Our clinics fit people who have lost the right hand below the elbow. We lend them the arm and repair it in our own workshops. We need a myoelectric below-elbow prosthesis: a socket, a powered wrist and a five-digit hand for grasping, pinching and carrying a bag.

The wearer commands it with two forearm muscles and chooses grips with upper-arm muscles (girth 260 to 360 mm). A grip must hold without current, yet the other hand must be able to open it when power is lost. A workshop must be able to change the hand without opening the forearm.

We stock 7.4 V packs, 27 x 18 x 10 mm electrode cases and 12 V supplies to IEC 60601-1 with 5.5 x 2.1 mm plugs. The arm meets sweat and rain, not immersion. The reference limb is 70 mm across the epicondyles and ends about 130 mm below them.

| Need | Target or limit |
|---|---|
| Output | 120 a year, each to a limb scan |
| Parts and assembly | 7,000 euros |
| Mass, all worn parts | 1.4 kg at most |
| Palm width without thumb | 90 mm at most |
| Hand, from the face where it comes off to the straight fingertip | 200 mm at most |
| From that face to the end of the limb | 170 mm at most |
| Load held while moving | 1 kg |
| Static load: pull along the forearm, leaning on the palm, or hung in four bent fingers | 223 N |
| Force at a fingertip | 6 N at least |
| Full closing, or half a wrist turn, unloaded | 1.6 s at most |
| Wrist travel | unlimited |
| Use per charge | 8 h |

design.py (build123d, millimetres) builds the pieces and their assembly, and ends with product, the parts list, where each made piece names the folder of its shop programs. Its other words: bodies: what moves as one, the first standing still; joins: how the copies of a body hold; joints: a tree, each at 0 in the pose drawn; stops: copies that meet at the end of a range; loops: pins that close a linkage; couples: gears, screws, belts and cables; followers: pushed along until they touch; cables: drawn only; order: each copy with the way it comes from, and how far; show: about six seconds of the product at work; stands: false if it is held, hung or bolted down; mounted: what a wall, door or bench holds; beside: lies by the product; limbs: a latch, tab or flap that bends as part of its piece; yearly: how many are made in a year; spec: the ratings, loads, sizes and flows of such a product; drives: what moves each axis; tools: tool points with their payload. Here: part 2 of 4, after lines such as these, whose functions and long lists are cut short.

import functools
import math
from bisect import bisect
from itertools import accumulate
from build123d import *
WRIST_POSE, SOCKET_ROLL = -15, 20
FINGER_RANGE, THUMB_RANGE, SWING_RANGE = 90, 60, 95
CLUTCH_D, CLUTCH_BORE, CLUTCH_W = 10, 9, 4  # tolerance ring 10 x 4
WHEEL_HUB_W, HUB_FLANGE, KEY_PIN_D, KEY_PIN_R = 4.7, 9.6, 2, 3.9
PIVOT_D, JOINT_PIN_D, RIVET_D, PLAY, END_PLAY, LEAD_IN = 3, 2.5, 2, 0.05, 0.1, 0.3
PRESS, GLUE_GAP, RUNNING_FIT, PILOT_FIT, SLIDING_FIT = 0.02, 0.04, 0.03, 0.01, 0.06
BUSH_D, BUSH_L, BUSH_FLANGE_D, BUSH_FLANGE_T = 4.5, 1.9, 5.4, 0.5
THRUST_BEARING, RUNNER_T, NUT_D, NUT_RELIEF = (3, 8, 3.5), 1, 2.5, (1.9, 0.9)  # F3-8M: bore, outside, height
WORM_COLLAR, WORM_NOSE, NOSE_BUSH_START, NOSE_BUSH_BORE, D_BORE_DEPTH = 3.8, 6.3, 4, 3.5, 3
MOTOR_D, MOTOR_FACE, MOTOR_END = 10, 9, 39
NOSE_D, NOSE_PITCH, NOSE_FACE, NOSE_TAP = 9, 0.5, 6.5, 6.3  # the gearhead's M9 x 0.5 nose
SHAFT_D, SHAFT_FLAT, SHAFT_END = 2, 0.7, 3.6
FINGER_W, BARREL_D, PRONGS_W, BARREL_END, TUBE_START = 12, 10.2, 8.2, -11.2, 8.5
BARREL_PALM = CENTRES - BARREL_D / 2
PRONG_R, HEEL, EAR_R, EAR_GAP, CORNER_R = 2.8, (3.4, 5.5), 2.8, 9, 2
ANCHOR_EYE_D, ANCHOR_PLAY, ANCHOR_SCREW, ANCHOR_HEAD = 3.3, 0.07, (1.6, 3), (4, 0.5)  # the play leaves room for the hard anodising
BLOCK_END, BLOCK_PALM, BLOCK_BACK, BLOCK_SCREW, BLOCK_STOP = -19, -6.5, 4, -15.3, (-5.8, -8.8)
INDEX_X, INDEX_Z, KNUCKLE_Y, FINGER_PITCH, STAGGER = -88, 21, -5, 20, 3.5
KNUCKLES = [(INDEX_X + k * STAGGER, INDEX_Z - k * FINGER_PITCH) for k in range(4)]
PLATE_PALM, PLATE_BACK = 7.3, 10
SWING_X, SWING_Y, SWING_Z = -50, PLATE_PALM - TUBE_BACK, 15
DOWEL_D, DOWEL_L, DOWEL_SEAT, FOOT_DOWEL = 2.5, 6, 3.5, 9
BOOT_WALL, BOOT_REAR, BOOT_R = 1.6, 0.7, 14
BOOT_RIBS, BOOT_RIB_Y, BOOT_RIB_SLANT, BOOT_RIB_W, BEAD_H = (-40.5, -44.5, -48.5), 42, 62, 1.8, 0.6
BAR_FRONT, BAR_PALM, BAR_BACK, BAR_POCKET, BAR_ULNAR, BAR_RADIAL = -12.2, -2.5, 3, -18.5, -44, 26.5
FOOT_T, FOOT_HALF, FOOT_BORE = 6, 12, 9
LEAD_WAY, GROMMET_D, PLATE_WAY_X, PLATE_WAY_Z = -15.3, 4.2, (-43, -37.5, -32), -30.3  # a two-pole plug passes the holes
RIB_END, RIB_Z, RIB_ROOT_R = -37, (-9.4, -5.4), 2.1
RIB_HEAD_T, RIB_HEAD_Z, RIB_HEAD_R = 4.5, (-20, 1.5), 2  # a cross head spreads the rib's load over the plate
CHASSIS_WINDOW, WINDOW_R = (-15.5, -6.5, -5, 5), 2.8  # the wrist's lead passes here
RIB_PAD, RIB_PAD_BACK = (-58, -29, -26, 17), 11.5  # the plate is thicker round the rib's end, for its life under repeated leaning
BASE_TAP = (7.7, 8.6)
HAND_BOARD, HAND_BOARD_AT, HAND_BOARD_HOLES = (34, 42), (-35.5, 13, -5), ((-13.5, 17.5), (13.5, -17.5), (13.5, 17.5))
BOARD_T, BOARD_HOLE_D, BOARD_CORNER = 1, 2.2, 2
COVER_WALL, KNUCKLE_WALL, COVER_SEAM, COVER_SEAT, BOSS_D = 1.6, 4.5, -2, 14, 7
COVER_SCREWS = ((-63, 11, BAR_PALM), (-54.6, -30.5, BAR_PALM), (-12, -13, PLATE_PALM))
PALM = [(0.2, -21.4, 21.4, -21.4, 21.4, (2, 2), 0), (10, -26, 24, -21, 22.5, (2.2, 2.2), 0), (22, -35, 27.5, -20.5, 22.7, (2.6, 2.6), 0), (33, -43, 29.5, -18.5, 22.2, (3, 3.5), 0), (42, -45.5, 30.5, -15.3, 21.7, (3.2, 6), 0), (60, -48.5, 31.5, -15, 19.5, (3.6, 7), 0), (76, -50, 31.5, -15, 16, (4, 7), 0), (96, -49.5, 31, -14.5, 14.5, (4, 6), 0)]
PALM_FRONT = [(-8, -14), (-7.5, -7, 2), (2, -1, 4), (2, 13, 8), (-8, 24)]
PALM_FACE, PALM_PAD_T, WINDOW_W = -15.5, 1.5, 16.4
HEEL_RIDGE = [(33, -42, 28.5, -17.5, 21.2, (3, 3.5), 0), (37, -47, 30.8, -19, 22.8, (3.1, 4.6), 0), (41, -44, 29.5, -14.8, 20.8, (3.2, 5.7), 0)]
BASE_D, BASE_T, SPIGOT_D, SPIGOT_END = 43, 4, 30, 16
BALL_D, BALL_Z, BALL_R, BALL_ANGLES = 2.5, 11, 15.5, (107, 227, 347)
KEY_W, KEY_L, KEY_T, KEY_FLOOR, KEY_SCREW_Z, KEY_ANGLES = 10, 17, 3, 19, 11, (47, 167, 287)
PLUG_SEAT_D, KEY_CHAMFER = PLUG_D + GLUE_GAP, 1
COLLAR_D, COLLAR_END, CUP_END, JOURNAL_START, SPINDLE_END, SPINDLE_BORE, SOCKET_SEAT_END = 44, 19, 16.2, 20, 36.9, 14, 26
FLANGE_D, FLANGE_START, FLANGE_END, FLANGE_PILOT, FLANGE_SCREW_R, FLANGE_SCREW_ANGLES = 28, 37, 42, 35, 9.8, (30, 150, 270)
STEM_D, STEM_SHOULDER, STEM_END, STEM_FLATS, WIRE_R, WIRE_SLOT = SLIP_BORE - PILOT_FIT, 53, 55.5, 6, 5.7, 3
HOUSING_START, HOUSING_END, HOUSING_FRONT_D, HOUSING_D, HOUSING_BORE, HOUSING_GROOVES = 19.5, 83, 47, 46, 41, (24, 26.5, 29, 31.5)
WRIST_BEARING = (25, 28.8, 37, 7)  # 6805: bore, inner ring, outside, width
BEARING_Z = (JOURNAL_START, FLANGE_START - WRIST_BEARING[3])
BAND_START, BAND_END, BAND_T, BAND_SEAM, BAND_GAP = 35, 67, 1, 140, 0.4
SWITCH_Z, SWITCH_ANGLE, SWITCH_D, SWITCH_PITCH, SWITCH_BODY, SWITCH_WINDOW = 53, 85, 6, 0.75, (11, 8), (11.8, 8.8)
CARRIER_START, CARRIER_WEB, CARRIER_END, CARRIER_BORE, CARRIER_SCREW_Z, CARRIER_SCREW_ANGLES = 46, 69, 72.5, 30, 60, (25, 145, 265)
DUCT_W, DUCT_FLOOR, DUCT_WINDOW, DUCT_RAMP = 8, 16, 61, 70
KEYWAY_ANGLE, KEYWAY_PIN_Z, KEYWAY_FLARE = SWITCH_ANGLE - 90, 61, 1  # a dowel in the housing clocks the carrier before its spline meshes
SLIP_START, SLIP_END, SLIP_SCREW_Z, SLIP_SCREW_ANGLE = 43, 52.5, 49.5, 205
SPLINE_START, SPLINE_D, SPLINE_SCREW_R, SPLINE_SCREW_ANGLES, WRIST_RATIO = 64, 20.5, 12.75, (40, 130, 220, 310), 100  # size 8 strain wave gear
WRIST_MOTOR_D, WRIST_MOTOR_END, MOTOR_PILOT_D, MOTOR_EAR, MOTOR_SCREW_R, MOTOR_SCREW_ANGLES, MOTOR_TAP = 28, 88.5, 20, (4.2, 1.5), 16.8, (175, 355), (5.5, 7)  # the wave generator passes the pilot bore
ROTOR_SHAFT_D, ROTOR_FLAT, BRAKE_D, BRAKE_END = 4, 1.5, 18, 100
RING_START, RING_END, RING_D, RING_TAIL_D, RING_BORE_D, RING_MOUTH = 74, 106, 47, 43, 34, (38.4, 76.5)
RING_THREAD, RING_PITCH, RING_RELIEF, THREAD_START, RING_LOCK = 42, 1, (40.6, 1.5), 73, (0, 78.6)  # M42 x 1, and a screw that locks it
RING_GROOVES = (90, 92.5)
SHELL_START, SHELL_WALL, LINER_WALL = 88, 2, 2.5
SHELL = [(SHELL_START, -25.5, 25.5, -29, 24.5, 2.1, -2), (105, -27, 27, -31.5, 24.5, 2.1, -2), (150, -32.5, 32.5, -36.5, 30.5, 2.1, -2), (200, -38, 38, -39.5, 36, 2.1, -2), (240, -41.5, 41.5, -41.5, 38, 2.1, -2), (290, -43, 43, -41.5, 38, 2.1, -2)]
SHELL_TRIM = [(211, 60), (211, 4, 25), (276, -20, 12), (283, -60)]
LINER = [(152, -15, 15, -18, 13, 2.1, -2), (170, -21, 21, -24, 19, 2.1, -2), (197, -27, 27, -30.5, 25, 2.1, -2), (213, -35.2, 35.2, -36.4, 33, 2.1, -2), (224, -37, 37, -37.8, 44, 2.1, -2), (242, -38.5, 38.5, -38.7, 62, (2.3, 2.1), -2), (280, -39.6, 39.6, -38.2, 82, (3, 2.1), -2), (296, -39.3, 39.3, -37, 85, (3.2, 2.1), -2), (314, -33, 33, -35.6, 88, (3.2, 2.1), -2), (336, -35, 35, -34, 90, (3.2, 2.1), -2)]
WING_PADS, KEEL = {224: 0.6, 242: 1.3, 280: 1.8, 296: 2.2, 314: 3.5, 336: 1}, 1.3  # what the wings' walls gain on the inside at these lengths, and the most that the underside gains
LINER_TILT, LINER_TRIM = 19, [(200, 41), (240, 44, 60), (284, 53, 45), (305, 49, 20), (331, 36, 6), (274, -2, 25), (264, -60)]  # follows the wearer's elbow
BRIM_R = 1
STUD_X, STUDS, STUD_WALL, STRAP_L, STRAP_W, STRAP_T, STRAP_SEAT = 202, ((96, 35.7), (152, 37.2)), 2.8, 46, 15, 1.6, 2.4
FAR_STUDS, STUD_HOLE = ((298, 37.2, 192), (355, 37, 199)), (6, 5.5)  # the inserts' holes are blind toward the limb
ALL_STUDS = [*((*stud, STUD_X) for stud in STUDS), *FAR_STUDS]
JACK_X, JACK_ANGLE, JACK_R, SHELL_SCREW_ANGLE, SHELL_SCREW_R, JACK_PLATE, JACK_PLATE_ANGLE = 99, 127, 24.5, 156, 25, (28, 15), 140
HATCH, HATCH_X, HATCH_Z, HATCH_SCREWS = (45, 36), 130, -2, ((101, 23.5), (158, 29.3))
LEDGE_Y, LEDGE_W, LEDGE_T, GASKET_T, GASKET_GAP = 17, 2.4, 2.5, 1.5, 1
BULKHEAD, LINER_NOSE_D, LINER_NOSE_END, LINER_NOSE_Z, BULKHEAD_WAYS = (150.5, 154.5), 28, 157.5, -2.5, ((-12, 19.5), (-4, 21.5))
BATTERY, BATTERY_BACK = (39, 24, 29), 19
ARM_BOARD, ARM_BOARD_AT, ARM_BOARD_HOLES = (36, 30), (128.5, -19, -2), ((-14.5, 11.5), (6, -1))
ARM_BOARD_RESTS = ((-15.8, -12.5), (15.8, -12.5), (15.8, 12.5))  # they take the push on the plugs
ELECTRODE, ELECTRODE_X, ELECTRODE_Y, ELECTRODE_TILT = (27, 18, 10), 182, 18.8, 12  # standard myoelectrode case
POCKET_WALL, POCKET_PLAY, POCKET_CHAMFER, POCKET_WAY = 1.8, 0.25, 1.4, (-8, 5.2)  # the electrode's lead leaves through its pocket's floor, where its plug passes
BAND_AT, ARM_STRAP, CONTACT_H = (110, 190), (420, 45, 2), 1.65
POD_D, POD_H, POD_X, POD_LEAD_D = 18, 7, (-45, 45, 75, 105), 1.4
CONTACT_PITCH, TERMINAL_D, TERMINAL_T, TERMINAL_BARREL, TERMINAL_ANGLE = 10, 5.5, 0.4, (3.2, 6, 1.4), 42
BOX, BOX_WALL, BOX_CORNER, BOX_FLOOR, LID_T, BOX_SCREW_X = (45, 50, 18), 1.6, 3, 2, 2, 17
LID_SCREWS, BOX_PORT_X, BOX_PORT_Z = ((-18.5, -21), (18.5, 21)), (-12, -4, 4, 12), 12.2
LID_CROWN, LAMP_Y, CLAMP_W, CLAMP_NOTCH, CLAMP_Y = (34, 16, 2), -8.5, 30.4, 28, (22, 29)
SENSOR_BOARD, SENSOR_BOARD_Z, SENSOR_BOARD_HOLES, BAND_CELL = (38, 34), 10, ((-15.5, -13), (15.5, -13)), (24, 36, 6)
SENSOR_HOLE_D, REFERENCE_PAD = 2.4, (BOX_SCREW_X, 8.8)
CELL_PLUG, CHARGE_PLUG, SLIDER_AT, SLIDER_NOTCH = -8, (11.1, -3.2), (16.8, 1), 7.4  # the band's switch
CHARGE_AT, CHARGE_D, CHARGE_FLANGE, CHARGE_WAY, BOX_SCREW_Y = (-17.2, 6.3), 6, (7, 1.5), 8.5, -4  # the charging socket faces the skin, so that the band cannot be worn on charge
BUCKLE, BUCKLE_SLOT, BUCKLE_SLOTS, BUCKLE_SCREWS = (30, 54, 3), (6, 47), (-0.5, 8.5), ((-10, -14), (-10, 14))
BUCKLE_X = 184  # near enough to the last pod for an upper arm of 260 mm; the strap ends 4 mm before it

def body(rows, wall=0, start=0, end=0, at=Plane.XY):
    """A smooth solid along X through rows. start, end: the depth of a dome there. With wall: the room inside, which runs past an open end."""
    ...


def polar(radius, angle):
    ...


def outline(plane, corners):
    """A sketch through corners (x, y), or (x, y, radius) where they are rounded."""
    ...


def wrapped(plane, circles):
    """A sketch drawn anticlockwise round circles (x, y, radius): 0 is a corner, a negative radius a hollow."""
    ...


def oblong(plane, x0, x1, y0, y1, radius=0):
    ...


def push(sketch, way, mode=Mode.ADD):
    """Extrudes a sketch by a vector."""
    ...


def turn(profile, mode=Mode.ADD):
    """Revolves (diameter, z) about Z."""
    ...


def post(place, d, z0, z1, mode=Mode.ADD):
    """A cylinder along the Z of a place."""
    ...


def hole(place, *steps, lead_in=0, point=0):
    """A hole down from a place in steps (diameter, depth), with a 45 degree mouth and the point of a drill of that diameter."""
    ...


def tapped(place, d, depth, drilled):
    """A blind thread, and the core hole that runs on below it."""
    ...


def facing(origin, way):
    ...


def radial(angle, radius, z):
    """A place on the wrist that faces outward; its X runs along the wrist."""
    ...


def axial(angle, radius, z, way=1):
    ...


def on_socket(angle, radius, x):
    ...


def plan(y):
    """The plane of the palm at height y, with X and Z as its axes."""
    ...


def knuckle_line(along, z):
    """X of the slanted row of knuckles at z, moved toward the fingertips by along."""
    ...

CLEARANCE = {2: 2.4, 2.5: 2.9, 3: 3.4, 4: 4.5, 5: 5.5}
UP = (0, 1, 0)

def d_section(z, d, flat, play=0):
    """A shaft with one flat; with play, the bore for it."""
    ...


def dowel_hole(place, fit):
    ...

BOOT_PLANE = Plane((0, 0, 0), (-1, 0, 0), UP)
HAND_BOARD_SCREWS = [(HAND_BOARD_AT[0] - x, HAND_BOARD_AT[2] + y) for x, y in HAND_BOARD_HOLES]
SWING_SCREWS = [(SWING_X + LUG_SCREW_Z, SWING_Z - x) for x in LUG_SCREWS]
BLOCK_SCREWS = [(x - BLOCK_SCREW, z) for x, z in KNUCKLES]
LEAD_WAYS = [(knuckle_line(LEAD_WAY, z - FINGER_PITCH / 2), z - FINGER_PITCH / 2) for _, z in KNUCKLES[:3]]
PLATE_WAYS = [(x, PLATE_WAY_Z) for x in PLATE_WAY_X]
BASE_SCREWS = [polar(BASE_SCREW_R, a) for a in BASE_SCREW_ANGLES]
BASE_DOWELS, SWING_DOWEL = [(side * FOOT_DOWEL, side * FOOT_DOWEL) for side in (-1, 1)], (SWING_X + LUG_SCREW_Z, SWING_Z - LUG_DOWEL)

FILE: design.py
def make_chassis():
    """Two dowels locate its foot; a wall and a third dowel locate the swing housing."""
    wall, seat = SWING_X - FINGER_W / 2 - PILOT_FIT, KNUCKLE_Y + BLOCK_BACK
    front = [(knuckle_line(BAR_FRONT, z), z) for z in (BAR_RADIAL, BAR_ULNAR)]
    edge = [(0, -FOOT_HALF), (0, FOOT_HALF), (-8, FOOT_HALF, 5), (-30, 21, 10), (wall, 22, 5), (wall - 5, BAR_RADIAL, 3), *front, (-52, BAR_ULNAR, 3), (-49, -36.5, 4), (-33, -36, 8), (-11, -18.5, 5), (-FOOT_T - 1, -FOOT_HALF, 3)]
    with BuildPart() as part:
        push(outline(plan(BAR_PALM), edge), (0, PLATE_BACK - BAR_PALM, 0))
        push(outline(plan(PLATE_PALM), [(wall, 40), (wall, -26.5, 2), (-50.5, -26.5, 2), (-50.5, -50), (5, -50), (5, 40)]), (0, -20, 0), Mode.SUBTRACT)
        push(outline(plan(BAR_BACK), [(knuckle_line(BAR_POCKET, 40), 40), (-100, 40), (-100, -50), (knuckle_line(BAR_POCKET, -50), -50)]), (0, 20, 0), Mode.SUBTRACT)
        push(oblong(plan(-FOOT_HALF), -FOOT_T, 0, -FOOT_HALF, FOOT_HALF), (0, 2 * FOOT_HALF, 0))  # foot on the base plate
        flanks = [[(-FOOT_T, z, RIB_ROOT_R), (RIB_END + RIB_HEAD_T, z, RIB_ROOT_R), (RIB_END + RIB_HEAD_T, tip, RIB_HEAD_R), (RIB_END, tip, RIB_HEAD_R)] for z, tip in zip(RIB_Z, RIB_HEAD_Z)]
        rib = [(-1, RIB_Z[1] + RIB_ROOT_R + 1), (-FOOT_T, RIB_Z[1] + RIB_ROOT_R + 1), *flanks[1], *flanks[0][::-1], (-FOOT_T, -FOOT_HALF), (-1, -FOOT_HALF)]
        push(outline(plan(BAR_PALM), rib), (0, PLATE_PALM - BAR_PALM, 0))  # rib that takes the hand's bending into the foot
        with BuildSketch(Plane.YZ) as room:  # for the plug's lead and the boot
            Circle(FOOT_BORE / 2)
            with Locations((SWING_Y, SWING_Z)):
                Circle(BOOT_R + 0.5)
            fillet(room.vertices().filter_by(lambda v: 0.1 < v.Y < FOOT_BORE), 1)
        extrude(amount=-FOOT_T, mode=Mode.SUBTRACT)
        for x, z in KNUCKLES:  # a seat for each knuckle block
            push(oblong(plan(seat), x, x - BLOCK_END + CORNER_R, z - FINGER_W / 2 - PLAY, z + FINGER_W / 2 + PLAY, CORNER_R), (0, -5, 0), Mode.SUBTRACT)
        push(oblong(plan(PLATE_PALM), *CHASSIS_WINDOW, WINDOW_R), (0, 5, 0), Mode.SUBTRACT)
        push(oblong(plan(PLATE_BACK), *RIB_PAD, 3), (0, RIB_PAD_BACK - PLATE_BACK, 0))
        for x, z in HAND_BOARD_SCREWS:
            post(facing((x, 0, z), UP), 5, PLATE_BACK, HAND_BOARD_AT[1])
            hole(facing((x, HAND_BOARD_AT[1], z), UP), (2, 6))
        for d, spots in ((CLEARANCE[3], BLOCK_SCREWS), (GROMMET_D, LEAD_WAYS + PLATE_WAYS), (CLEARANCE[2.5], COVER_SCREWS)):
            for x, z, *_ in spots:
                hole(facing((x, PLATE_BACK, z), UP), (d, 15))
        for x, z in SWING_SCREWS:
            hole(facing((x, RIB_PAD_BACK, z), UP), (CLEARANCE[2.5], 5), lead_in=(SUNK_HEAD[2.5] - CLEARANCE[2.5]) / 2)
        for y, z in BASE_SCREWS:
            tapped(facing((0, y, z), (1, 0, 0)), 3, *BASE_TAP)
        for y, z in BASE_DOWELS:
            dowel_hole(facing((0, y, z), (1, 0, 0)), PRESS)
        hole(facing((SWING_DOWEL[0], PLATE_PALM, SWING_DOWEL[1]), (0, -1, 0)), (DOWEL_D + PRESS, 5), lead_in=LEAD_IN)
    return part.part


@functools.cache
def palm_body(wall=0):
    """The hand's skin, or the room inside it, up to the row of knuckles."""
    slant = Vector(-STAGGER, 0, FINGER_PITCH)
    start = Plane((knuckle_line(-KNUCKLE_WALL * bool(wall), INDEX_Z), KNUCKLE_Y, INDEX_Z), (-1, 0, 0), (0, 0, -1))
    with BuildPart() as part:
        add(body(PALM, wall, at=BOOT_PLANE))
        extrude(outline(start, [*PALM_FRONT, (30, 24), (30, -14)]), amount=90, dir=slant.normalized(), both=True, mode=Mode.SUBTRACT)
    return part.part


def thumb_way(x0, x1, radius):
    """The room that the thumb's base sweeps."""
    far = [Vector(SWING_Y, SWING_Z) + Vector(polar(50, 90 + a)) for a in (0, SWING_RANGE)]
    push(wrapped(Plane.YZ.offset(x0), [(SWING_Y, SWING_Z, radius), *((p.X, p.Y, radius) for p in far)]), (x1 - x0, 0, 0), Mode.SUBTRACT)


def palm_plate(y, grow=0):
    ulnar, radial_side, front = -41.5 - grow, 23 + grow, -9.5 + grow
    return outline(plan(y), [(knuckle_line(front, ulnar), ulnar, 4), (-40 + grow, ulnar, 4), (-44.5 + grow, 2 + grow, 2), (-55 + grow, 4 + grow, 2), (-55 + grow, radial_side, 2), (knuckle_line(front, radial_side), radial_side, 4)])


@functools.cache
def palm_shell():
    with BuildPart() as part:
        add(palm_body())
        add(body(HEEL_RIDGE, at=BOOT_PLANE))
        add(palm_body(COVER_WALL), mode=Mode.SUBTRACT)
        push(palm_plate(PALM_FACE, 0.4), (0, 2, 0))
        push(palm_plate(PALM_FACE, 0.4), (0, -5, 0), Mode.SUBTRACT)
        thumb_way(-43.5, 1, BOOT_R + 0.6)
        thumb_way(-53.5, -43, 8.8)
        for x, z in KNUCKLES:
            push(oblong(Plane.XY.offset(z - WINDOW_W / 2), x - 20, x + 7, KNUCKLE_Y - 12, KNUCKLE_Y + 24), (0, 0, WINDOW_W), Mode.SUBTRACT)
            push(oblong(plan(KNUCKLE_Y + BARREL_PALM), x, x - BARREL_END - 1, z - FINGER_W / 2, z + FINGER_W / 2, 3), (0, 20, 0), Mode.SUBTRACT)
            push(oblong(Plane.XY.offset(z - FINGER_W / 2 - 0.3), x, x - BLOCK_END + 0.3, KNUCKLE_Y + BLOCK_PALM - 0.3, KNUCKLE_Y + BLOCK_BACK), (0, 0, FINGER_W + 0.6), Mode.SUBTRACT)
    return part.part


def cover_bosses(ends):
    with BuildPart() as part:
        for (x, z, _), (y0, y1) in zip(COVER_SCREWS, ends):
            post(facing((x, 0, z), UP), BOSS_D - 0.6 * (y0 < 0), y0, y1)
        add(palm_body(COVER_WALL / 2), mode=Mode.INTERSECT)
    return part.part


def make_back_cover():
    with BuildPart() as part:
        add(palm_shell())
        push(oblong(plan(COVER_SEAM + 0.1), -110, 10, -60, 40), (0, 30, 0), Mode.INTERSECT)
        add(cover_bosses([(PLATE_BACK, 25)] * len(COVER_SCREWS)))
        for x, z, _ in COVER_SCREWS:
            hole(facing((x, 24, z), UP), (5.2, 24 - COVER_SEAT), (CLEARANCE[2.5], 24 - PLATE_BACK + 1))
    return part.part


def make_palm_cover():
    with BuildPart() as part:
        add(palm_shell())
        push(oblong(plan(COVER_SEAM - 0.1), -110, 10, -60, 40), (0, -30, 0), Mode.INTERSECT)
        add(cover_bosses([(-25, y) for *_, y in COVER_SCREWS]))
        for x, z, y in COVER_SCREWS:
            hole(facing((x, y, z), UP), (3.5, 6))
    return part.part


def make_palm_pad():
    with BuildPart() as part:
        push(palm_plate(PALM_FACE), (0, -PALM_PAD_T, 0))
    return part.part


def bare_board(size, holes, hole_d=BOARD_HOLE_D):
    with BuildPart() as part:
        with BuildSketch():
            RectangleRounded(*size, BOARD_CORNER)
            with Locations(*holes):
                Circle(hole_d / 2, mode=Mode.SUBTRACT)
        extrude(amount=BOARD_T)
    return part.part


def make_hand_board():
    return bare_board(HAND_BOARD, HAND_BOARD_HOLES)


# ---------------------------------------------------------------- wrist
SUNK_HEAD = {2.5: 5.6, 3: 6.72}
SINK = 0.3
BALL_GROOVE = BALL_D / 2 + PLAY
BASE_PROFILE = [(PLUG_SEAT_D + 2 * LEAD_IN, 0), (BASE_D - 0.8, 0), (BASE_D, 0.4), (BASE_D, BASE_T), (SPIGOT_D - 0.04, BASE_T), (SPIGOT_D - 0.04, SPIGOT_END - 0.8), (SPIGOT_D - 1.6, SPIGOT_END), (PLUG_SEAT_D + 2 * LEAD_IN, SPIGOT_END), (PLUG_SEAT_D, SPIGOT_END - LEAD_IN), (PLUG_SEAT_D, LEAD_IN)]


def key_slots(z0, z1):
    for angle in KEY_ANGLES:
        push(oblong(Plane.XY.rotated((0, 0, angle)).offset(z0), KEY_FLOOR, KEY_FLOOR + 6, -KEY_W / 2 - PLAY / 2, KEY_W / 2 + PLAY / 2, 1.6), (0, 0, z1 - z0), Mode.SUBTRACT)


def make_base_plate():
    with BuildPart() as part:
        turn(BASE_PROFILE)
        with Locations((0, 0, BALL_Z)):
            Torus(BALL_R + PLAY, BALL_GROOVE, mode=Mode.SUBTRACT)
        key_slots(-1, BASE_T + 1)
        hole(facing((SWING_Y, SWING_Z, 0), (0, 0, -1)), (BUSH_D, BASE_T + 1), lead_in=LEAD_IN / 2)
        for y, z in BASE_DOWELS:
            dowel_hole(facing((y, z, 0), (0, 0, -1)), -PRESS)
        for y, z in BASE_SCREWS:
            hole(Pos(y, z, SPIGOT_END), (6, SPIGOT_END - 5), (CLEARANCE[3], SPIGOT_END + 1))
    return part.part


def make_key():
    with BuildPart() as part:
        push(oblong(Plane.XY, 0.5, KEY_L + 0.5, -KEY_W / 2, KEY_W / 2, 1), (0, 0, KEY_T))
        edge = KEY_W / 2 - KEY_CHAMFER
        push(outline(Plane.YZ, [(-edge, 0), (edge, 0), (edge + KEY_T, KEY_T), (-edge - KEY_T, KEY_T)]), (KEY_L + 1, 0, 0), Mode.INTERSECT)
        hole(Pos(KEY_SCREW_Z, 0, KEY_T), (CLEARANCE[2.5], KEY_T + 1), lead_in=(SUNK_HEAD[2.5] - CLEARANCE[2.5]) / 2)
    return part.part


JOURNAL_FIT = WRIST_BEARING[0] + PRESS / 2
SPINDLE_OUTSIDE = [(COLLAR_D - 0.8, BASE_T), (COLLAR_D, BASE_T + 0.4), (COLLAR_D, COLLAR_END - 0.4), (COLLAR_D - 0.8, COLLAR_END), (FLANGE_D, COLLAR_END), (FLANGE_D, JOURNAL_START), (JOURNAL_FIT, JOURNAL_START), (JOURNAL_FIT, SPINDLE_END - 0.5), (WRIST_BEARING[0] - 1, SPINDLE_END)]
SPINDLE_REAR = [(SPINDLE_BORE + 0.6, SPINDLE_END), (SPINDLE_BORE, SPINDLE_END - 0.3), (SPINDLE_BORE, SOCKET_SEAT_END), (PLUG_SEAT_D, SOCKET_SEAT_END)]
SPINDLE_CUP = [(PLUG_SEAT_D, CUP_END), (SPIGOT_D, CUP_END), (SPIGOT_D, BASE_T + 0.6), (SPIGOT_D + 1.2, BASE_T)]


def make_spindle():
    with BuildPart() as part:
        turn(SPINDLE_OUTSIDE + SPINDLE_REAR + SPINDLE_CUP)
        key_slots(0, COLLAR_END + 1)
        for angle in KEY_ANGLES:
            hole(radial(angle, KEY_FLOOR, KEY_SCREW_Z), (2.5, 6))
        for angle in BALL_ANGLES:
            hole(radial(angle, COLLAR_D / 2, BALL_Z), (4, 9))
        for angle in FLANGE_SCREW_ANGLES:
            hole(axial(angle, FLANGE_SCREW_R, CUP_END, -1), (5, COLLAR_END - CUP_END), (CLEARANCE[2.5], SPINDLE_END))  # reached from the cup once the hand is off
    return part.part


SPACER_BORE, SPACER_START = WRIST_BEARING[0] + 2 * PLAY, BEARING_Z[0] + WRIST_BEARING[3]


def make_bearing_spacer():  # as wide as the housing's rib, so that the flange's screws clamp the inner rings and not the balls
    with BuildPart() as part:
        turn([(SPACER_BORE, SPACER_START), (FLANGE_D, SPACER_START), (FLANGE_D, BEARING_Z[1]), (SPACER_BORE, BEARING_Z[1])])
    return part.part


FLANGE_PROFILE = [(0, FLANGE_PILOT), (SPINDLE_BORE - 0.8, FLANGE_PILOT), (SPINDLE_BORE - PILOT_FIT, FLANGE_PILOT + 0.4), (SPINDLE_BORE - PILOT_FIT, FLANGE_START), (FLANGE_D, FLANGE_START), (FLANGE_D, FLANGE_END - 0.4), (FLANGE_D - 0.8, FLANGE_END), (STEM_D, FLANGE_END), (STEM_D, STEM_END - 0.3), (STEM_D - 0.6, STEM_END), (0, STEM_END)]


def make_drive_flange():
    with BuildPart() as part:
        turn(FLANGE_PROFILE)
        for side in (-1, 1):
            push(oblong(Plane.XY.offset(STEM_SHOULDER), side * STEM_FLATS / 2, side * STEM_D, -STEM_D, STEM_D), (0, 0, 5), Mode.SUBTRACT)
        tapped(Pos(0, 0, STEM_END), 3, 7, 9)
        for angle in FLANGE_SCREW_ANGLES:
            hole(axial(angle, FLANGE_SCREW_R, FLANGE_END), (2.5, 6))
        with BuildSketch(Plane.XY.offset(FLANGE_END)):  # open slot: the slip ring's lead is laid in with its plug on
            SlotCenterPoint((0, FLANGE_D / 2), (0, WIRE_R), WIRE_SLOT)
        extrude(amount=FLANGE_PILOT - FLANGE_END, mode=Mode.SUBTRACT)
    return part.part


SEAT_D, RIB_D = WRIST_BEARING[2] - PRESS, WRIST_BEARING[2] - 2.5
HOUSING_OUTSIDE = [(HOUSING_FRONT_D - 1.6, HOUSING_START), (HOUSING_FRONT_D, HOUSING_START + 0.8), (HOUSING_FRONT_D, BAND_START), (HOUSING_D, BAND_START), (HOUSING_D, HOUSING_END - 0.3), (HOUSING_D - 0.6, HOUSING_END)]
HOUSING_THREAD = [(RING_THREAD + 0.4, HOUSING_END), (RING_THREAD, HOUSING_END - 0.2), (RING_THREAD, THREAD_START), (HOUSING_BORE, THREAD_START)]
HOUSING_REAR = [(HOUSING_BORE, CARRIER_START), (SEAT_D + 2, CARRIER_START), (SEAT_D + 2, FLANGE_START + 1), (SEAT_D, FLANGE_START), (SEAT_D, BEARING_Z[1]), (RIB_D, BEARING_Z[1])]
HOUSING_FRONT = [(RIB_D, SPACER_START), (SEAT_D, SPACER_START), (SEAT_D, HOUSING_START + 0.5), (SEAT_D + 1, HOUSING_START)]
LINE_W, LINE_DEPTH, HOUSING_LINE = 1, 0.3, 79
HOUSING_SCREWS = [(a, CARRIER_SCREW_Z) for a in CARRIER_SCREW_ANGLES] + [RING_LOCK]


def ring_groove(d, z, width, depth):
    turn([(d - 2 * depth, z), (d + 1, z), (d + 1, z + width), (d - 2 * depth, z + width)], Mode.SUBTRACT)


def make_wrist_housing():
    with BuildPart() as part:
        turn(HOUSING_OUTSIDE + HOUSING_THREAD + HOUSING_REAR + HOUSING_FRONT)
        for z in HOUSING_GROOVES:
            ring_groove(HOUSING_FRONT_D, z, LINE_W, LINE_DEPTH)
        ring_groove(HOUSING_D, HOUSING_LINE, LINE_W, LINE_DEPTH / 2)
        for angle, z in HOUSING_SCREWS:
            hole(radial(angle, HOUSING_D / 2, z), (CLEARANCE[2.5], 4), lead_in=(SUNK_HEAD[2.5] - CLEARANCE[2.5]) / 2 + SINK)
        hole(radial(SWITCH_ANGLE, HOUSING_D / 2, SWITCH_Z), (SWITCH_D, 4))
        hole(radial(SLIP_SCREW_ANGLE, HOUSING_D / 2, SLIP_SCREW_Z), (CLEARANCE[3], 4))
        hole(radial(KEYWAY_ANGLE, HOUSING_D / 2, KEYWAY_PIN_Z), (DOWEL_D - PRESS, 4), lead_in=LEAD_IN / 2)
    return part.part


def switch_face(plane, size):
    return oblong(plane, -size[0] / 2, size[0] / 2, -size[1] / 2, size[1] / 2, 1)


def make_white_band():
    inner = HOUSING_D / 2
    gap = math.degrees(BAND_GAP / inner)
    with BuildPart() as part:
        revolve(oblong(Plane.XZ.rotated((0, 0, BAND_SEAM + gap / 2)), inner, inner + BAND_T, BAND_START, BAND_END), Axis.Z, 360 - gap)
        push(switch_face(Plane(radial(SWITCH_ANGLE, inner - 2, SWITCH_Z)), SWITCH_WINDOW), (*polar(4, SWITCH_ANGLE), 0), Mode.SUBTRACT)
    return part.part


CARRIER_D, KEYWAY_PIN_R = HOUSING_BORE - SLIDING_FIT, HOUSING_D / 2 - END_PLAY - DOWEL_L
KEYWAY_FLOOR, KEYWAY_END = KEYWAY_PIN_R - 2 * END_PLAY, KEYWAY_PIN_Z + DOWEL_D
CARRIER_OUTSIDE = [(CARRIER_D - 1, CARRIER_START), (CARRIER_D, CARRIER_START + 0.5), (CARRIER_D, CARRIER_END - 0.3), (CARRIER_D - 0.6, CARRIER_END)]
CARRIER_INSIDE = [(MOTOR_PILOT_D + 2 * LEAD_IN, CARRIER_END), (MOTOR_PILOT_D, CARRIER_END - LEAD_IN), (MOTOR_PILOT_D, CARRIER_WEB), (CARRIER_BORE, CARRIER_WEB), (CARRIER_BORE, CARRIER_START + 0.6), (CARRIER_BORE + 1.2, CARRIER_START)]

def make_gear_carrier():
    with BuildPart() as part:
        turn(CARRIER_OUTSIDE + CARRIER_INSIDE)
        for floor, start, end in ((DUCT_FLOOR, 40, 82), (10, 40, DUCT_WINDOW), (WRIST_MOTOR_D / 2, DUCT_RAMP, 82)):  # duct for the leads, window for switch and slip ring
            push(oblong(Plane(radial(SWITCH_ANGLE, floor, 0)), start, end, -DUCT_W / 2, DUCT_W / 2, 2), (*polar(15, SWITCH_ANGLE), 0), Mode.SUBTRACT)
        half = (DOWEL_D + PLAY) / 2
        wall = [(CARRIER_START - KEYWAY_FLARE, half + 2 * KEYWAY_FLARE), (CARRIER_START + KEYWAY_FLARE, half), (KEYWAY_END, half, 1.1)]
        push(outline(Plane(radial(KEYWAY_ANGLE, KEYWAY_FLOOR, 0)), [*wall, *((z, -w, *r) for z, w, *r in wall[::-1])]), (*polar(5, KEYWAY_ANGLE), 0), Mode.SUBTRACT)
        for angle in CARRIER_SCREW_ANGLES:
            hole(radial(angle, CARRIER_D / 2, CARRIER_SCREW_Z), (2.5, 7))
        hole(radial(SLIP_SCREW_ANGLE, CARRIER_D / 2, SLIP_SCREW_Z), (3, 7))
        for angle in SPLINE_SCREW_ANGLES:
            hole(axial(angle, SPLINE_SCREW_R, CARRIER_WEB, -1), (2, 8))
        for angle in MOTOR_SCREW_ANGLES:
            tapped(axial(angle, MOTOR_SCREW_R, CARRIER_END), 2, *MOTOR_TAP)
    return part.part


THREAD_END = HOUSING_END - RING_RELIEF[1]
RING_OUTSIDE = [(RING_THREAD - 1.2, RING_START), (RING_THREAD, RING_START + 0.6), (RING_THREAD, HOUSING_END), (RING_D - 0.6, HOUSING_END), (RING_D, HOUSING_END + 0.3), (RING_D, SHELL_START), (RING_TAIL_D, SHELL_START), (RING_TAIL_D, RING_END - 0.8), (RING_TAIL_D - 1.6, RING_END)]
RING_INSIDE = [(RING_BORE_D + 1.6, RING_END), (RING_BORE_D, RING_END - 0.8), (RING_BORE_D, RING_MOUTH[1] + 0.3), (RING_BORE_D + 0.6, RING_MOUTH[1]), RING_MOUTH, (RING_MOUTH[0], RING_START)]
RING_LINE, TIE_DEPTH = 85, 0.8
RING_TAPS = [(SHELL_SCREW_ANGLE + SOCKET_ROLL, JACK_X), (SOCKET_ROLL, HATCH_SCREWS[0][0])]


def make_lamination_ring():
    """Greased and screwed home at 30 N m, its rim bears on the housing with 5.3 kN; it would lift at 58 N m, and the rated load on the palm makes 34."""
    with BuildPart() as part:
        turn(RING_OUTSIDE + RING_INSIDE)
        ring_groove(RING_THREAD, THREAD_END, RING_RELIEF[1], (RING_THREAD - RING_RELIEF[0]) / 2)
        ring_groove(RING_D, RING_LINE, LINE_W, 2 * LINE_DEPTH)
        for z in RING_GROOVES:  # keys for the resin
            ring_groove(RING_TAIL_D, z, LINE_W, TIE_DEPTH)
        hole(radial(RING_LOCK[0], RING_THREAD / 2, RING_LOCK[1]), (2.5, 5))
        for angle, z in RING_TAPS:
            hole(radial(angle, RING_TAIL_D / 2, z), (3, 6))
        hole(radial(JACK_ANGLE + SOCKET_ROLL, RING_TAIL_D / 2, JACK_X), (8, 7))  # M8 thread of the 5.5 x 2.1 charging socket
    return part.part


# ---------------------------------------------------------------- socket
@functools.cache
def shell_body(wall=0):
    return body(SHELL, wall)


def trim_off(line, *corners, tilt=0):
    extrude(outline(Plane.XZ.rotated((tilt, 0, 0)), [*line, *corners]), amount=70, both=True, mode=Mode.SUBTRACT)


def hatch_face(y, inset):
    long, high = (size / 2 - inset for size in HATCH)
    return oblong(plan(y), HATCH_X - long, HATCH_X + long, HATCH_Z - high, HATCH_Z + high, 4 - inset)


def hatch_outline(floor, play=0):
    """The hatch with its two screw tabs, as room to cut or to keep."""
    with BuildPart() as part:
        push(hatch_face(floor, play), (0, 40, 0))
        for x, y in HATCH_SCREWS:
            ends = sorted((x + math.copysign(5.5 - play, x - HATCH_X), HATCH_X))
            push(oblong(plan(y), *ends, -6 + play, 6 - play, 4), (0, 20, 0))
    return part.part


ARM_BOARD_PLACE = Location(Plane(ARM_BOARD_AT, (-1, 0, 0), UP))
ON_LINER = facing((0, 0, LINER_NOSE_Z), (1, 0, 0))


def make_forearm_shell():
    with BuildPart() as kept:  # what stays solid inside the wall
        post(Location(Plane.YZ), 80, SHELL_START - 5, RING_END)
        for deep, long in ((8, 4.5), (1.4, 6.8)):
            push(oblong(plan(HATCH_SCREWS[1][1] - deep), BULKHEAD[0], HATCH_SCREWS[1][0] + long, -8, 8), (0, 20, 0))
        push(hatch_face(LEDGE_Y - LEDGE_T, -1.2), (0, 30, 0))  # frame and ledge round the hatch
        post(ON_LINER, 80, *BULKHEAD)  # shuts the battery's bay off from the limb, and seats the inner socket's nose
        post(ON_LINER, LINER_NOSE_D + 7, BULKHEAD[1], LINER_NOSE_END)
        for d, spots in ((6, ARM_BOARD_HOLES), (3, ARM_BOARD_RESTS)):
            for x, y in spots:
                post(ARM_BOARD_PLACE * Pos(x, y), d, -20, 0)
        for angle, seat, x in ALL_STUDS:
            post(on_socket(angle, seat - STUD_WALL, x), 14, 0, 10)
    with BuildPart() as part:
        with BuildSketch(Plane(on_socket(JACK_PLATE_ANGLE, 15, JACK_X))):  # raised oval round the charging socket
            SlotOverall(*JACK_PLATE, rotation=90)
        extrude(amount=20)
        add(shell_body(-BEAD_H), mode=Mode.INTERSECT)
        add(shell_body())
        add(shell_body(SHELL_WALL).cut(*kept.solids()), mode=Mode.SUBTRACT)
        trim_off(SHELL_TRIM, (300, -60), (300, 60))
        hole(facing((SHELL_START, 0, 0), (-1, 0, 0)), (RING_TAIL_D + 0.4, RING_END - SHELL_START + 0.5), lead_in=0.5)
        add(hatch_outline(LEDGE_Y), mode=Mode.SUBTRACT)
        push(hatch_face(LEDGE_Y, LEDGE_W), (0, -LEDGE_T, 0), Mode.SUBTRACT)
        hole(ON_LINER * Pos(0, 0, LINER_NOSE_END), (LINER_NOSE_D, LINER_NOSE_END - LINER[0][0] + 0.3), lead_in=0.8)
        for y, z in BULKHEAD_WAYS:
            post(facing((0, y, z), (1, 0, 0)), GROMMET_D + 1, *BULKHEAD, Mode.SUBTRACT)
        hole(on_socket(JACK_ANGLE, JACK_R + 4, JACK_X), (10.6, 4), (8.4, 10))
        hole(on_socket(SHELL_SCREW_ANGLE, SHELL_SCREW_R + 4, JACK_X), (7.6, 4), (CLEARANCE[3], 10))
        hole(on_socket(0, HATCH_SCREWS[0][1], HATCH_SCREWS[0][0]), (CLEARANCE[3], 4))
        hole(on_socket(0, HATCH_SCREWS[1][1], HATCH_SCREWS[1][0]), (4, 7))
        for x, y in ARM_BOARD_HOLES:
            hole(ARM_BOARD_PLACE * Pos(x, y), (3, 5.5))
        for angle, seat, x in ALL_STUDS:
            hole(on_socket(angle, seat + 4, x), (10.6, 4), (CLEARANCE[5], 14))
    return part.part


def make_hatch_gasket():
    with BuildPart() as part:
        push(hatch_face(LEDGE_Y, 0.3), (0, GASKET_T, 0))
        push(hatch_face(LEDGE_Y, LEDGE_W), (0, GASKET_T, 0), Mode.SUBTRACT)
    return part.part


def make_battery_hatch():
    with BuildPart() as hollow:
        push(hatch_face(LEDGE_Y, LEDGE_W), (0, 20, 0))
        for z in (-8, 0, 8):  # ribs that carry the battery
            push(oblong(plan(BATTERY_BACK), HATCH_X - 16, HATCH_X + 16, HATCH_Z + z - 1.5, HATCH_Z + z + 1.5), (0, 20, 0), Mode.SUBTRACT)
        add(shell_body(SHELL_WALL), mode=Mode.INTERSECT)
    with BuildPart() as part:
        add(shell_body() & hatch_outline(LEDGE_Y + GASKET_GAP, 0.3))
        add(hollow.part, mode=Mode.SUBTRACT)
        for x, y in HATCH_SCREWS:
            hole(on_socket(0, y + 8, x), (6.2, 6), (CLEARANCE[3], 9))
    return part.part


ELECTRODE_PLACES = [Pos(ELECTRODE_X, side * ELECTRODE_Y, LINER[0][6]) * Rot(0, 0, side * ELECTRODE_TILT) * Rot(-side * 90, 0, 0) for side in (-1, 1)]


def electrode_face(place, z, grow):
    return oblong(Plane(place).offset(z), -ELECTRODE[0] / 2 - grow, ELECTRODE[0] / 2 + grow, -ELECTRODE[1] / 2 - grow, ELECTRODE[1] / 2 + grow, 4 + grow)


def make_inner_socket():
    """It hangs on the elbow: the wings close from 70 over the epicondyles to 54 behind them, and the bent arm enters from above.
    A wing gives 1 mm to 6 N, so about 130 N pull it off, six times the weight of arm and payload."""
    limb = [(x, y0 + pad, y1 - pad, z0 + min(pad, KEEL), *rest) for x, y0, y1, z0, *rest in LINER for pad in [WING_PADS.get(x, 0)]]
    with BuildPart() as pocket:
        push(electrode_face(Pos(), -3, POCKET_WALL + POCKET_PLAY), (0, 0, 3 + ELECTRODE[2] + POCKET_WALL))
        chamfer(pocket.edges().group_by(Axis.Z)[-1], POCKET_CHAMFER)
    with BuildPart() as part:
        post(ON_LINER, LINER_NOSE_D - 0.2, LINER[0][0] - 0.3, LINER_NOSE_END + 3)
        chamfer(part.edges().sort_by(Axis.X)[0], 0.8)
        add(body(LINER, start=9))
        split(bisect_by=Plane.YZ.offset(LINER[0][0] - 0.1))
        for angle, seat, x in ALL_STUDS:
            post(on_socket(angle, seat - STUD_WALL, x), 11, -12, 0)
        add([place * pocket.part for place in ELECTRODE_PLACES])
        add(body(limb, LINER_WALL, start=9), mode=Mode.SUBTRACT)
        trim_off(LINER_TRIM, (350, -60), (350, 110), (200, 110), tilt=LINER_TILT)
        fillet(part.edges().filter_by(lambda edge: edge.bounding_box().min.X > SHELL_TRIM[0][0]), BRIM_R)  # the brim bears on the skin
        for place in ELECTRODE_PLACES:  # pockets that open toward the limb, which presses the electrodes onto their floors
            push(electrode_face(place, ELECTRODE[2], POCKET_PLAY), Plane(place).z_dir * -17, Mode.SUBTRACT)
            post(place * Pos(POCKET_WAY[0], 0, ELECTRODE[2]), POCKET_WAY[1], 0, POCKET_WALL, Mode.SUBTRACT)
        for angle, seat, x in ALL_STUDS:
            hole(on_socket(angle, seat - STUD_WALL, x), STUD_HOLE)
    return part.part


def make_stud_strap():
    (a0, _), (a1, _) = STUDS
    across = Plane(on_socket((a0 + a1) / 2, 20, STUD_X))
    with BuildSketch(across) as blank:
        SlotOverall(STRAP_L, STRAP_W, rotation=90)
    with BuildPart() as part:
        push(blank.sketch, across.z_dir * 30)
        add(shell_body(-STRAP_T), mode=Mode.INTERSECT)
        add(shell_body(-0.15), mode=Mode.SUBTRACT)
        for angle, seat in STUDS:
            post(on_socket(angle, seat, STUD_X), 10.2, 0, STRAP_SEAT)
            hole(on_socket(angle, seat + STRAP_SEAT + 3, STUD_X), (10, 3), (CLEARANCE[5], 8))
    return part.part


def make_forearm_board():
    return bare_board(ARM_BOARD, ARM_BOARD_HOLES)


# ---------------------------------------------------------------- sensing band
POD_PLACES = [Pos(x, 0) * Rot(0, 0, 180 * (x > 0)) for x in POD_X]
POD_CONTACTS = [Pos(0, side * CONTACT_PITCH / 2) * Rot(0, 0, -side * TERMINAL_ANGLE) for side in (-1, 1)]
BOX_CONTACTS = [Pos(BOX_SCREW_X, 0) * Rot(0, 0, 90), Pos(-BOX_SCREW_X, BOX_SCREW_Y) * Rot(0, 0, -90)]  # the reference contact, and a screw that only holds the box
CONTACTS = [pod * contact for pod in POD_PLACES for contact in POD_CONTACTS] + BOX_CONTACTS


def insert_seat(place):
    hole(place * Rot(180, 0, 0), (TERMINAL_D + 0.5, TERMINAL_T), (4, 5))


def contact_seat(place):
    """Room for an insert, and for the ring terminal that the contact screw clamps against it."""
    start, end, d = TERMINAL_BARREL
    for inner, high in ((0, TERMINAL_T), (start - 0.1, d + 0.4)):
        push(oblong(Plane(place), inner, end + 0.5, -d / 2 - 0.3, d / 2 + 0.3), (0, 0, high), Mode.SUBTRACT)
    insert_seat(place)


def make_arm_strap():
    with BuildPart() as part:
        with BuildSketch():
            with Locations((BUCKLE_X - 4 - ARM_STRAP[0] / 2, 0)):
                RectangleRounded(*ARM_STRAP[:2], 6)
            with Locations(CONTACTS):
                Circle(CLEARANCE[3] / 2, mode=Mode.SUBTRACT)
            with Locations([(BUCKLE_X + x, y) for x, y in BUCKLE_SCREWS]):
                Circle(CLEARANCE[3] / 2, mode=Mode.SUBTRACT)
            with Locations(CHARGE_AT):
                Circle(CHARGE_WAY / 2, mode=Mode.SUBTRACT)
        extrude(amount=ARM_STRAP[2])
    return part.part


def make_buckle():
    with BuildPart() as part:
        with BuildSketch():
            RectangleRounded(*BUCKLE[:2], 4)
            with Locations([(x, 0) for x in BUCKLE_SLOTS]):
                SlotOverall(*BUCKLE_SLOT[::-1], rotation=90, mode=Mode.SUBTRACT)
            with Locations(*BUCKLE_SCREWS):
                Circle(3 / 2, mode=Mode.SUBTRACT)
        extrude(amount=BUCKLE[2])
    return part.part


def make_electrode_pod():
    with BuildPart() as part:
        turn([(0, 0), (POD_D, 0), (POD_D, POD_H - 0.4, 1), (POD_D - 3, POD_H - 0.4), (POD_D - 4, POD_H - 1), (POD_D - 7, POD_H - 1), (POD_D - 10, POD_H, 3), (0, POD_H)])
        for place in POD_CONTACTS:
            contact_seat(place)
        push(oblong(Plane.XY, 3, POD_D, -POD_LEAD_D / 2, POD_LEAD_D / 2), (0, 0, POD_LEAD_D), Mode.SUBTRACT)  # grips the lead against the strap
    return part.part


def make_sensor_box():
    long, wide, high = BOX
    with BuildPart() as part:
        push(oblong(Plane.XY, -long / 2, long / 2, -wide / 2, wide / 2, BOX_CORNER), (0, 0, high))
        push(oblong(Plane.XY.offset(BOX_FLOOR), BOX_WALL - long / 2, long / 2 - BOX_WALL, BOX_WALL - wide / 2, wide / 2 - BOX_WALL, BOX_CORNER - BOX_WALL), (0, 0, high), Mode.SUBTRACT)
        for spots, top in ((LID_SCREWS, high), (SENSOR_BOARD_HOLES, SENSOR_BOARD_Z)):
            for x, y in spots:
                post(Pos(x, y), 6, BOX_FLOOR, top)
                hole(Pos(x, y, top), (1.7, 7))
        for x, y in SENSOR_BOARD_HOLES:  # rests under the board's far edge
            post(Pos(x, -y), 4, BOX_FLOOR, SENSOR_BOARD_Z)
        for place in BOX_CONTACTS:
            post(place, 7.5, BOX_FLOOR, 7)
        contact_seat(BOX_CONTACTS[0])
        insert_seat(BOX_CONTACTS[1])
        push(oblong(Plane(BOX_CONTACTS[0]), TERMINAL_BARREL[0] - 0.1, 11.5, -1, 1), (0, 0, BOX_FLOOR), Mode.SUBTRACT)  # the reference lead's terminal passes here
        push(oblong(Plane.YZ.offset(long / 2), SLIDER_AT[1] - SLIDER_NOTCH / 2, SLIDER_AT[1] + SLIDER_NOTCH / 2, SENSOR_BOARD_Z + BOARD_T, high + 1, 0.5), (-BOX_WALL, 0, 0), Mode.SUBTRACT)
        hole(Pos(*CHARGE_AT, BOX_FLOOR), (CHARGE_D + 0.2, BOX_FLOOR))
        guard = -BAND_CELL[0] / 2 - 0.5  # a wall between that socket and the cell
        push(oblong(Plane.XY.offset(BOX_FLOOR), guard - 1, guard, CHARGE_AT[1] - CHARGE_WAY / 2, CHARGE_AT[1] + CHARGE_WAY / 2), (0, 0, BAND_CELL[2]))
        hole(facing((long / 2, LAMP_Y, BOX_PORT_Z), (1, 0, 0)), (2, BOX_WALL))
        push(oblong(Plane.XY.offset(BOX_PORT_Z), -CLAMP_NOTCH / 2, CLAMP_NOTCH / 2, *CLAMP_Y), (0, 0, high), Mode.SUBTRACT)
        lead_grooves()
    return part.part


def lead_grooves():
    for x in BOX_PORT_X:
        post(facing((x, 0, BOX_PORT_Z), UP), POD_LEAD_D, *CLAMP_Y, Mode.SUBTRACT)


def make_lead_clamp():
    """It drops into the box's notch over the pods' leads, and the lid holds it down."""
    wall = BOX[1] / 2
    with BuildPart() as part:
        push(oblong(Plane.XY.offset(BOX_PORT_Z), -CLAMP_W / 2, CLAMP_W / 2, *CLAMP_Y, 0.8), (0, 0, BOX[2] - BOX_PORT_Z))
        for side in (-1, 1):
            push(oblong(Plane.XY, side * (CLAMP_NOTCH / 2 - 0.2), side * CLAMP_W, wall - BOX_WALL - 0.2, wall + 0.2), (0, 0, BOX[2]), Mode.SUBTRACT)
        lead_grooves()
    return part.part


def make_box_lid():
    with BuildPart() as part:
        push(oblong(Plane.XY, -BOX[0] / 2, BOX[0] / 2, -BOX[1] / 2, BOX[1] / 2, BOX_CORNER), (0, 0, LID_T))
        chamfer(part.edges().group_by(Axis.Z)[-1], 0.8)
        push(oblong(Plane.XY, -14, 14, BOX_WALL + 0.25 - BOX[1] / 2, CLAMP_Y[0] - 0.25, 1), (0, 0, -1))
        foot, top, rise = LID_CROWN
        push(outline(Plane.YZ.offset(1.5 - BOX[0] / 2), [(-foot / 2, LID_T), (foot / 2, LID_T), (top / 2, LID_T + rise), (-top / 2, LID_T + rise)]), (BOX[0] - 3, 0, 0))
        for x, y in LID_SCREWS:
            hole(Pos(x, y, LID_T), (CLEARANCE[2], LID_T + 1))
    return part.part


def make_sensor_board():
    return bare_board(SENSOR_BOARD, SENSOR_BOARD_HOLES, SENSOR_HOLE_D)


# ---------------------------------------------------------------- bought parts
def turned_part(profile):
    with BuildPart() as part:
        turn(profile)
    return part.part


def screw(head, d, length, key, top, sunk=0):
    with BuildPart() as part:
        turn([(0, -length), (0.76 * d, -length), (d, -length + 0.12 * d), (d, -sunk), *head, (0, top)])
        with BuildSketch(Plane.XY.offset(top)):
            RegularPolygon(key / 2, 6, major_radius=False)
        extrude(amount=-0.45 * d, mode=Mode.SUBTRACT)
    return part.part


def cap_screw(d, length):
    head, key = {2: (3.8, 1.5), 2.5: (4.5, 2), 3: (5.5, 2.5)}[d]
    return screw([(head, 0), (head, 0.9 * d), (head - 0.2 * d, d)], d, length, key, d)


def button_screw(d, length):
    head, high, key = {2.5: (4.7, 1.4, 1.5), 3: (5.7, CONTACT_H, 2), 5: (9.5, 2.75, 3)}[d]
    return screw([(head, 0), (head, 0.15 * high), (0.9 * head, 0.42 * high), (0.7 * head, 0.78 * high), (0.42 * head, high)], d, length, key, high)


def sunk_screw(d, length):
    return screw([(SUNK_HEAD[d], 0)], d, length, 1.5, 0, (SUNK_HEAD[d] - d) / 2)


def tapping_screw(d, length):
    return screw([(4.2, 0), (4.2, 1), (2.8, 1.8)], d, length, 1.5, 1.8)


def set_screw(d, length):
    return screw([], d, length, d / 2, 0)


def wafer_screw(d, length):
    head, high = ANCHOR_HEAD
    return screw([(head, 0), (head, high / 2), (head - high, high)], d, length, 0.9, high)


def tube(inside, outside, z0, z1):
    return turned_part([(inside, z0), (outside, z0), (outside, z1), (inside, z1)])


def dowel(d, length):
    return turned_part([(0, 0), (0.8 * d, 0), (d, 0.1 * d), (d, length - 0.1 * d), (0.8 * d, length), (0, length)])


def make_key_pin():
    d = KEY_PIN_D + PRESS
    return turned_part([(d / 2, 0), (0.9 * d, 0), (d, LEAD_IN), (d, FINGER_W - LEAD_IN), (0.9 * d, FINGER_W), (d / 2, FINGER_W)])


def make_clutch_ring():
    with BuildPart() as part:
        add(tube(CLUTCH_BORE - PRESS, CLUTCH_D + PRESS, -CLUTCH_W / 2, CLUTCH_W / 2))
        Box(CLUTCH_D, KEY_PIN_D, CLUTCH_W, align=(Align.MAX, Align.CENTER, Align.CENTER), mode=Mode.SUBTRACT)  # its split
    return part.part


def inner_ring(size):
    return tube(size[0], size[1], 0, size[3])


def outer_ring(size):
    _, inner, outside, wide = size
    race = outside - (inner - size[0])
    return turned_part([(race, 0), (outside, 0), (outside, wide), (race, wide), (race, wide - 0.3), (inner + 0.1, wide - 0.3), (inner + 0.1, 0.3), (race, 0.3)])


def make_gearmotor():
    d = MOTOR_D - 0.04
    with BuildPart() as part:
        turn([(SHAFT_D + PLAY, NOSE_FACE), (NOSE_D, NOSE_FACE), (NOSE_D, MOTOR_FACE), (d - 0.2, MOTOR_FACE), (d, MOTOR_FACE + LEAD_IN), (d, MOTOR_END - 3), (d - 2, MOTOR_END - 3), (d - 2, MOTOR_END), (0, MOTOR_END), (0, MOTOR_FACE + 3), (SHAFT_D + PLAY, MOTOR_FACE + 3)])
        for side in (-1, 1):  # flats for the key that screws it in
            push(oblong(Plane.XY.offset(MOTOR_END - 3), -d, d, side * 3.5, side * d), (0, 0, 3), Mode.SUBTRACT)
    return part.part


def make_gearmotor_shaft():
    with BuildPart() as part:
        post(Pos(), SHAFT_D, WORM_NOSE + 0.1, MOTOR_FACE + 3 - PLAY)
        push(d_section(SHAFT_END, SHAFT_D, SHAFT_FLAT), (0, 0, NOSE_FACE - SHAFT_END))
    return part.part


def make_wrist_motor():
    bore, pilot = ROTOR_SHAFT_D + PLAY, MOTOR_PILOT_D - PILOT_FIT
    with BuildPart() as part:
        with BuildSketch(Plane.XY.offset(CARRIER_END)):
            SlotCenterToCenter(2 * MOTOR_SCREW_R, MOTOR_EAR[0], rotation=MOTOR_SCREW_ANGLES[0])
            Circle(pilot / 2, mode=Mode.SUBTRACT)
        extrude(amount=MOTOR_EAR[1])
        turn([(bore, CARRIER_END - 2), (pilot, CARRIER_END - 2), (pilot, CARRIER_END), (WRIST_MOTOR_D, CARRIER_END), (WRIST_MOTOR_D, WRIST_MOTOR_END, 1), (BRAKE_D, WRIST_MOTOR_END), (BRAKE_D, BRAKE_END, 1), (0, BRAKE_END), (0, BRAKE_END - 2),
              (bore, BRAKE_END - 2), (bore, WRIST_MOTOR_END - 3), (15, WRIST_MOTOR_END - 3), (15, CARRIER_END + 3), (bore, CARRIER_END + 3)])
        for angle in MOTOR_SCREW_ANGLES:
            hole(axial(angle, MOTOR_SCREW_R, CARRIER_END, -1), (CLEARANCE[2], 2))
    return part.part


GENERATOR_END = CARRIER_END - 2.3


def make_wrist_rotor():
    d = ROTOR_SHAFT_D
    with BuildPart() as part:
        turn([(0, GENERATOR_END), (d, GENERATOR_END), (d, CARRIER_END + 3.1), (14.5, CARRIER_END + 3.1), (14.5, WRIST_MOTOR_END - 3.1), (d, WRIST_MOTOR_END - 3.1), (d, BRAKE_END - 2.1), (0, BRAKE_END - 2.1)])
        push(d_section(SPLINE_START, d, ROTOR_FLAT), (0, 0, GENERATOR_END - SPLINE_START))
    return part.part


def make_circular_spline():
    with BuildPart() as part:
        add(tube(SPLINE_D, CARRIER_BORE - PILOT_FIT, SPLINE_START, CARRIER_WEB))
        for angle in SPLINE_SCREW_ANGLES:
            hole(axial(angle, SPLINE_SCREW_R, CARRIER_WEB), (2.2, 6))
    return part.part


FLEX_BOSS = STEM_SHOULDER + 3.5


def make_flexspline():
    with BuildPart() as part:
        turn([(CLEARANCE[3], STEM_SHOULDER), (12.3, STEM_SHOULDER), (12.3, FLEX_BOSS - 1.5), (SPLINE_D - 0.1, FLEX_BOSS - 1.5), (SPLINE_D - 0.1, CARRIER_WEB - 0.5), (SPLINE_D - 1.1, CARRIER_WEB - 0.5), (SPLINE_D - 1.1, FLEX_BOSS - 1), (12.3, FLEX_BOSS - 1), (12.3, FLEX_BOSS), (CLEARANCE[3], FLEX_BOSS)])
        with BuildSketch(Plane.XY.offset(STEM_SHOULDER)):
            Circle((STEM_D + PILOT_FIT) / 2)
            Rectangle(STEM_FLATS + 0.04, 2 * STEM_D, mode=Mode.INTERSECT)
        extrude(amount=STEM_END + 0.1 - STEM_SHOULDER, mode=Mode.SUBTRACT)
    return part.part


def make_wave_generator():
    with BuildPart() as part:
        turn([(0, SPLINE_START), (SPLINE_D - 1.2, SPLINE_START), (SPLINE_D - 1.2, CARRIER_WEB - 0.7), (9, CARRIER_WEB - 0.7), (9, GENERATOR_END), (0, GENERATOR_END)])
        push(d_section(SPLINE_START, ROTOR_SHAFT_D, ROTOR_FLAT, PILOT_FIT), (0, 0, GENERATOR_END - SPLINE_START), Mode.SUBTRACT)
    return part.part


def make_switch():
    with BuildPart() as part:
        post(Pos(), SWITCH_D, -4, 0)
        push(switch_face(Plane.XY, SWITCH_BODY), (0, 0, 7))
        push(oblong(Plane.XY.offset(7), -4.5, 1.5, -3, 3, 1), (0, 0, 2))
    return part.part


def make_worm_nut():
    with BuildPart() as part:
        with BuildSketch():
            RegularPolygon(2.5, 6, major_radius=False)
        extrude(amount=2)
        turn([(NUT_D, 0), (4.9, 0), (6, 0.3), (6, 1.7), (4.9, 2), (NUT_D, 2)], Mode.INTERSECT)
    return part.part


def make_ring_terminal():
    start, end, d = TERMINAL_BARREL
    with BuildPart() as part:
        with BuildSketch():
            Circle(TERMINAL_D / 2)
            Rectangle(end, d - 0.4, align=(Align.MIN, Align.CENTER))
            Circle(1.6, mode=Mode.SUBTRACT)
        extrude(amount=TERMINAL_T)
        post(facing((0, 0, d / 2 + 0.1), (1, 0, 0)), d, start, end)
    return part.part


def make_electrode():
    with BuildPart() as part:
        push(electrode_face(Pos(), 0.5, 0), (0, 0, ELECTRODE[2] - 0.5))
        fillet(part.edges().group_by(Axis.Z)[0], 1)
        with GridLocations(7.5, 0, 3, 1):
            Box(4, 10, 0.5, align=(Align.CENTER, Align.CENTER, Align.MIN))
    return part.part


def make_battery(size=BATTERY):
    with BuildPart() as part:
        Box(*size, align=(Align.CENTER, Align.MAX, Align.CENTER))
        fillet(part.edges().filter_by(Axis.X), 2)
    return part.part


LOCK_SCREW_L, BALL_PROUD = 6, 0.75
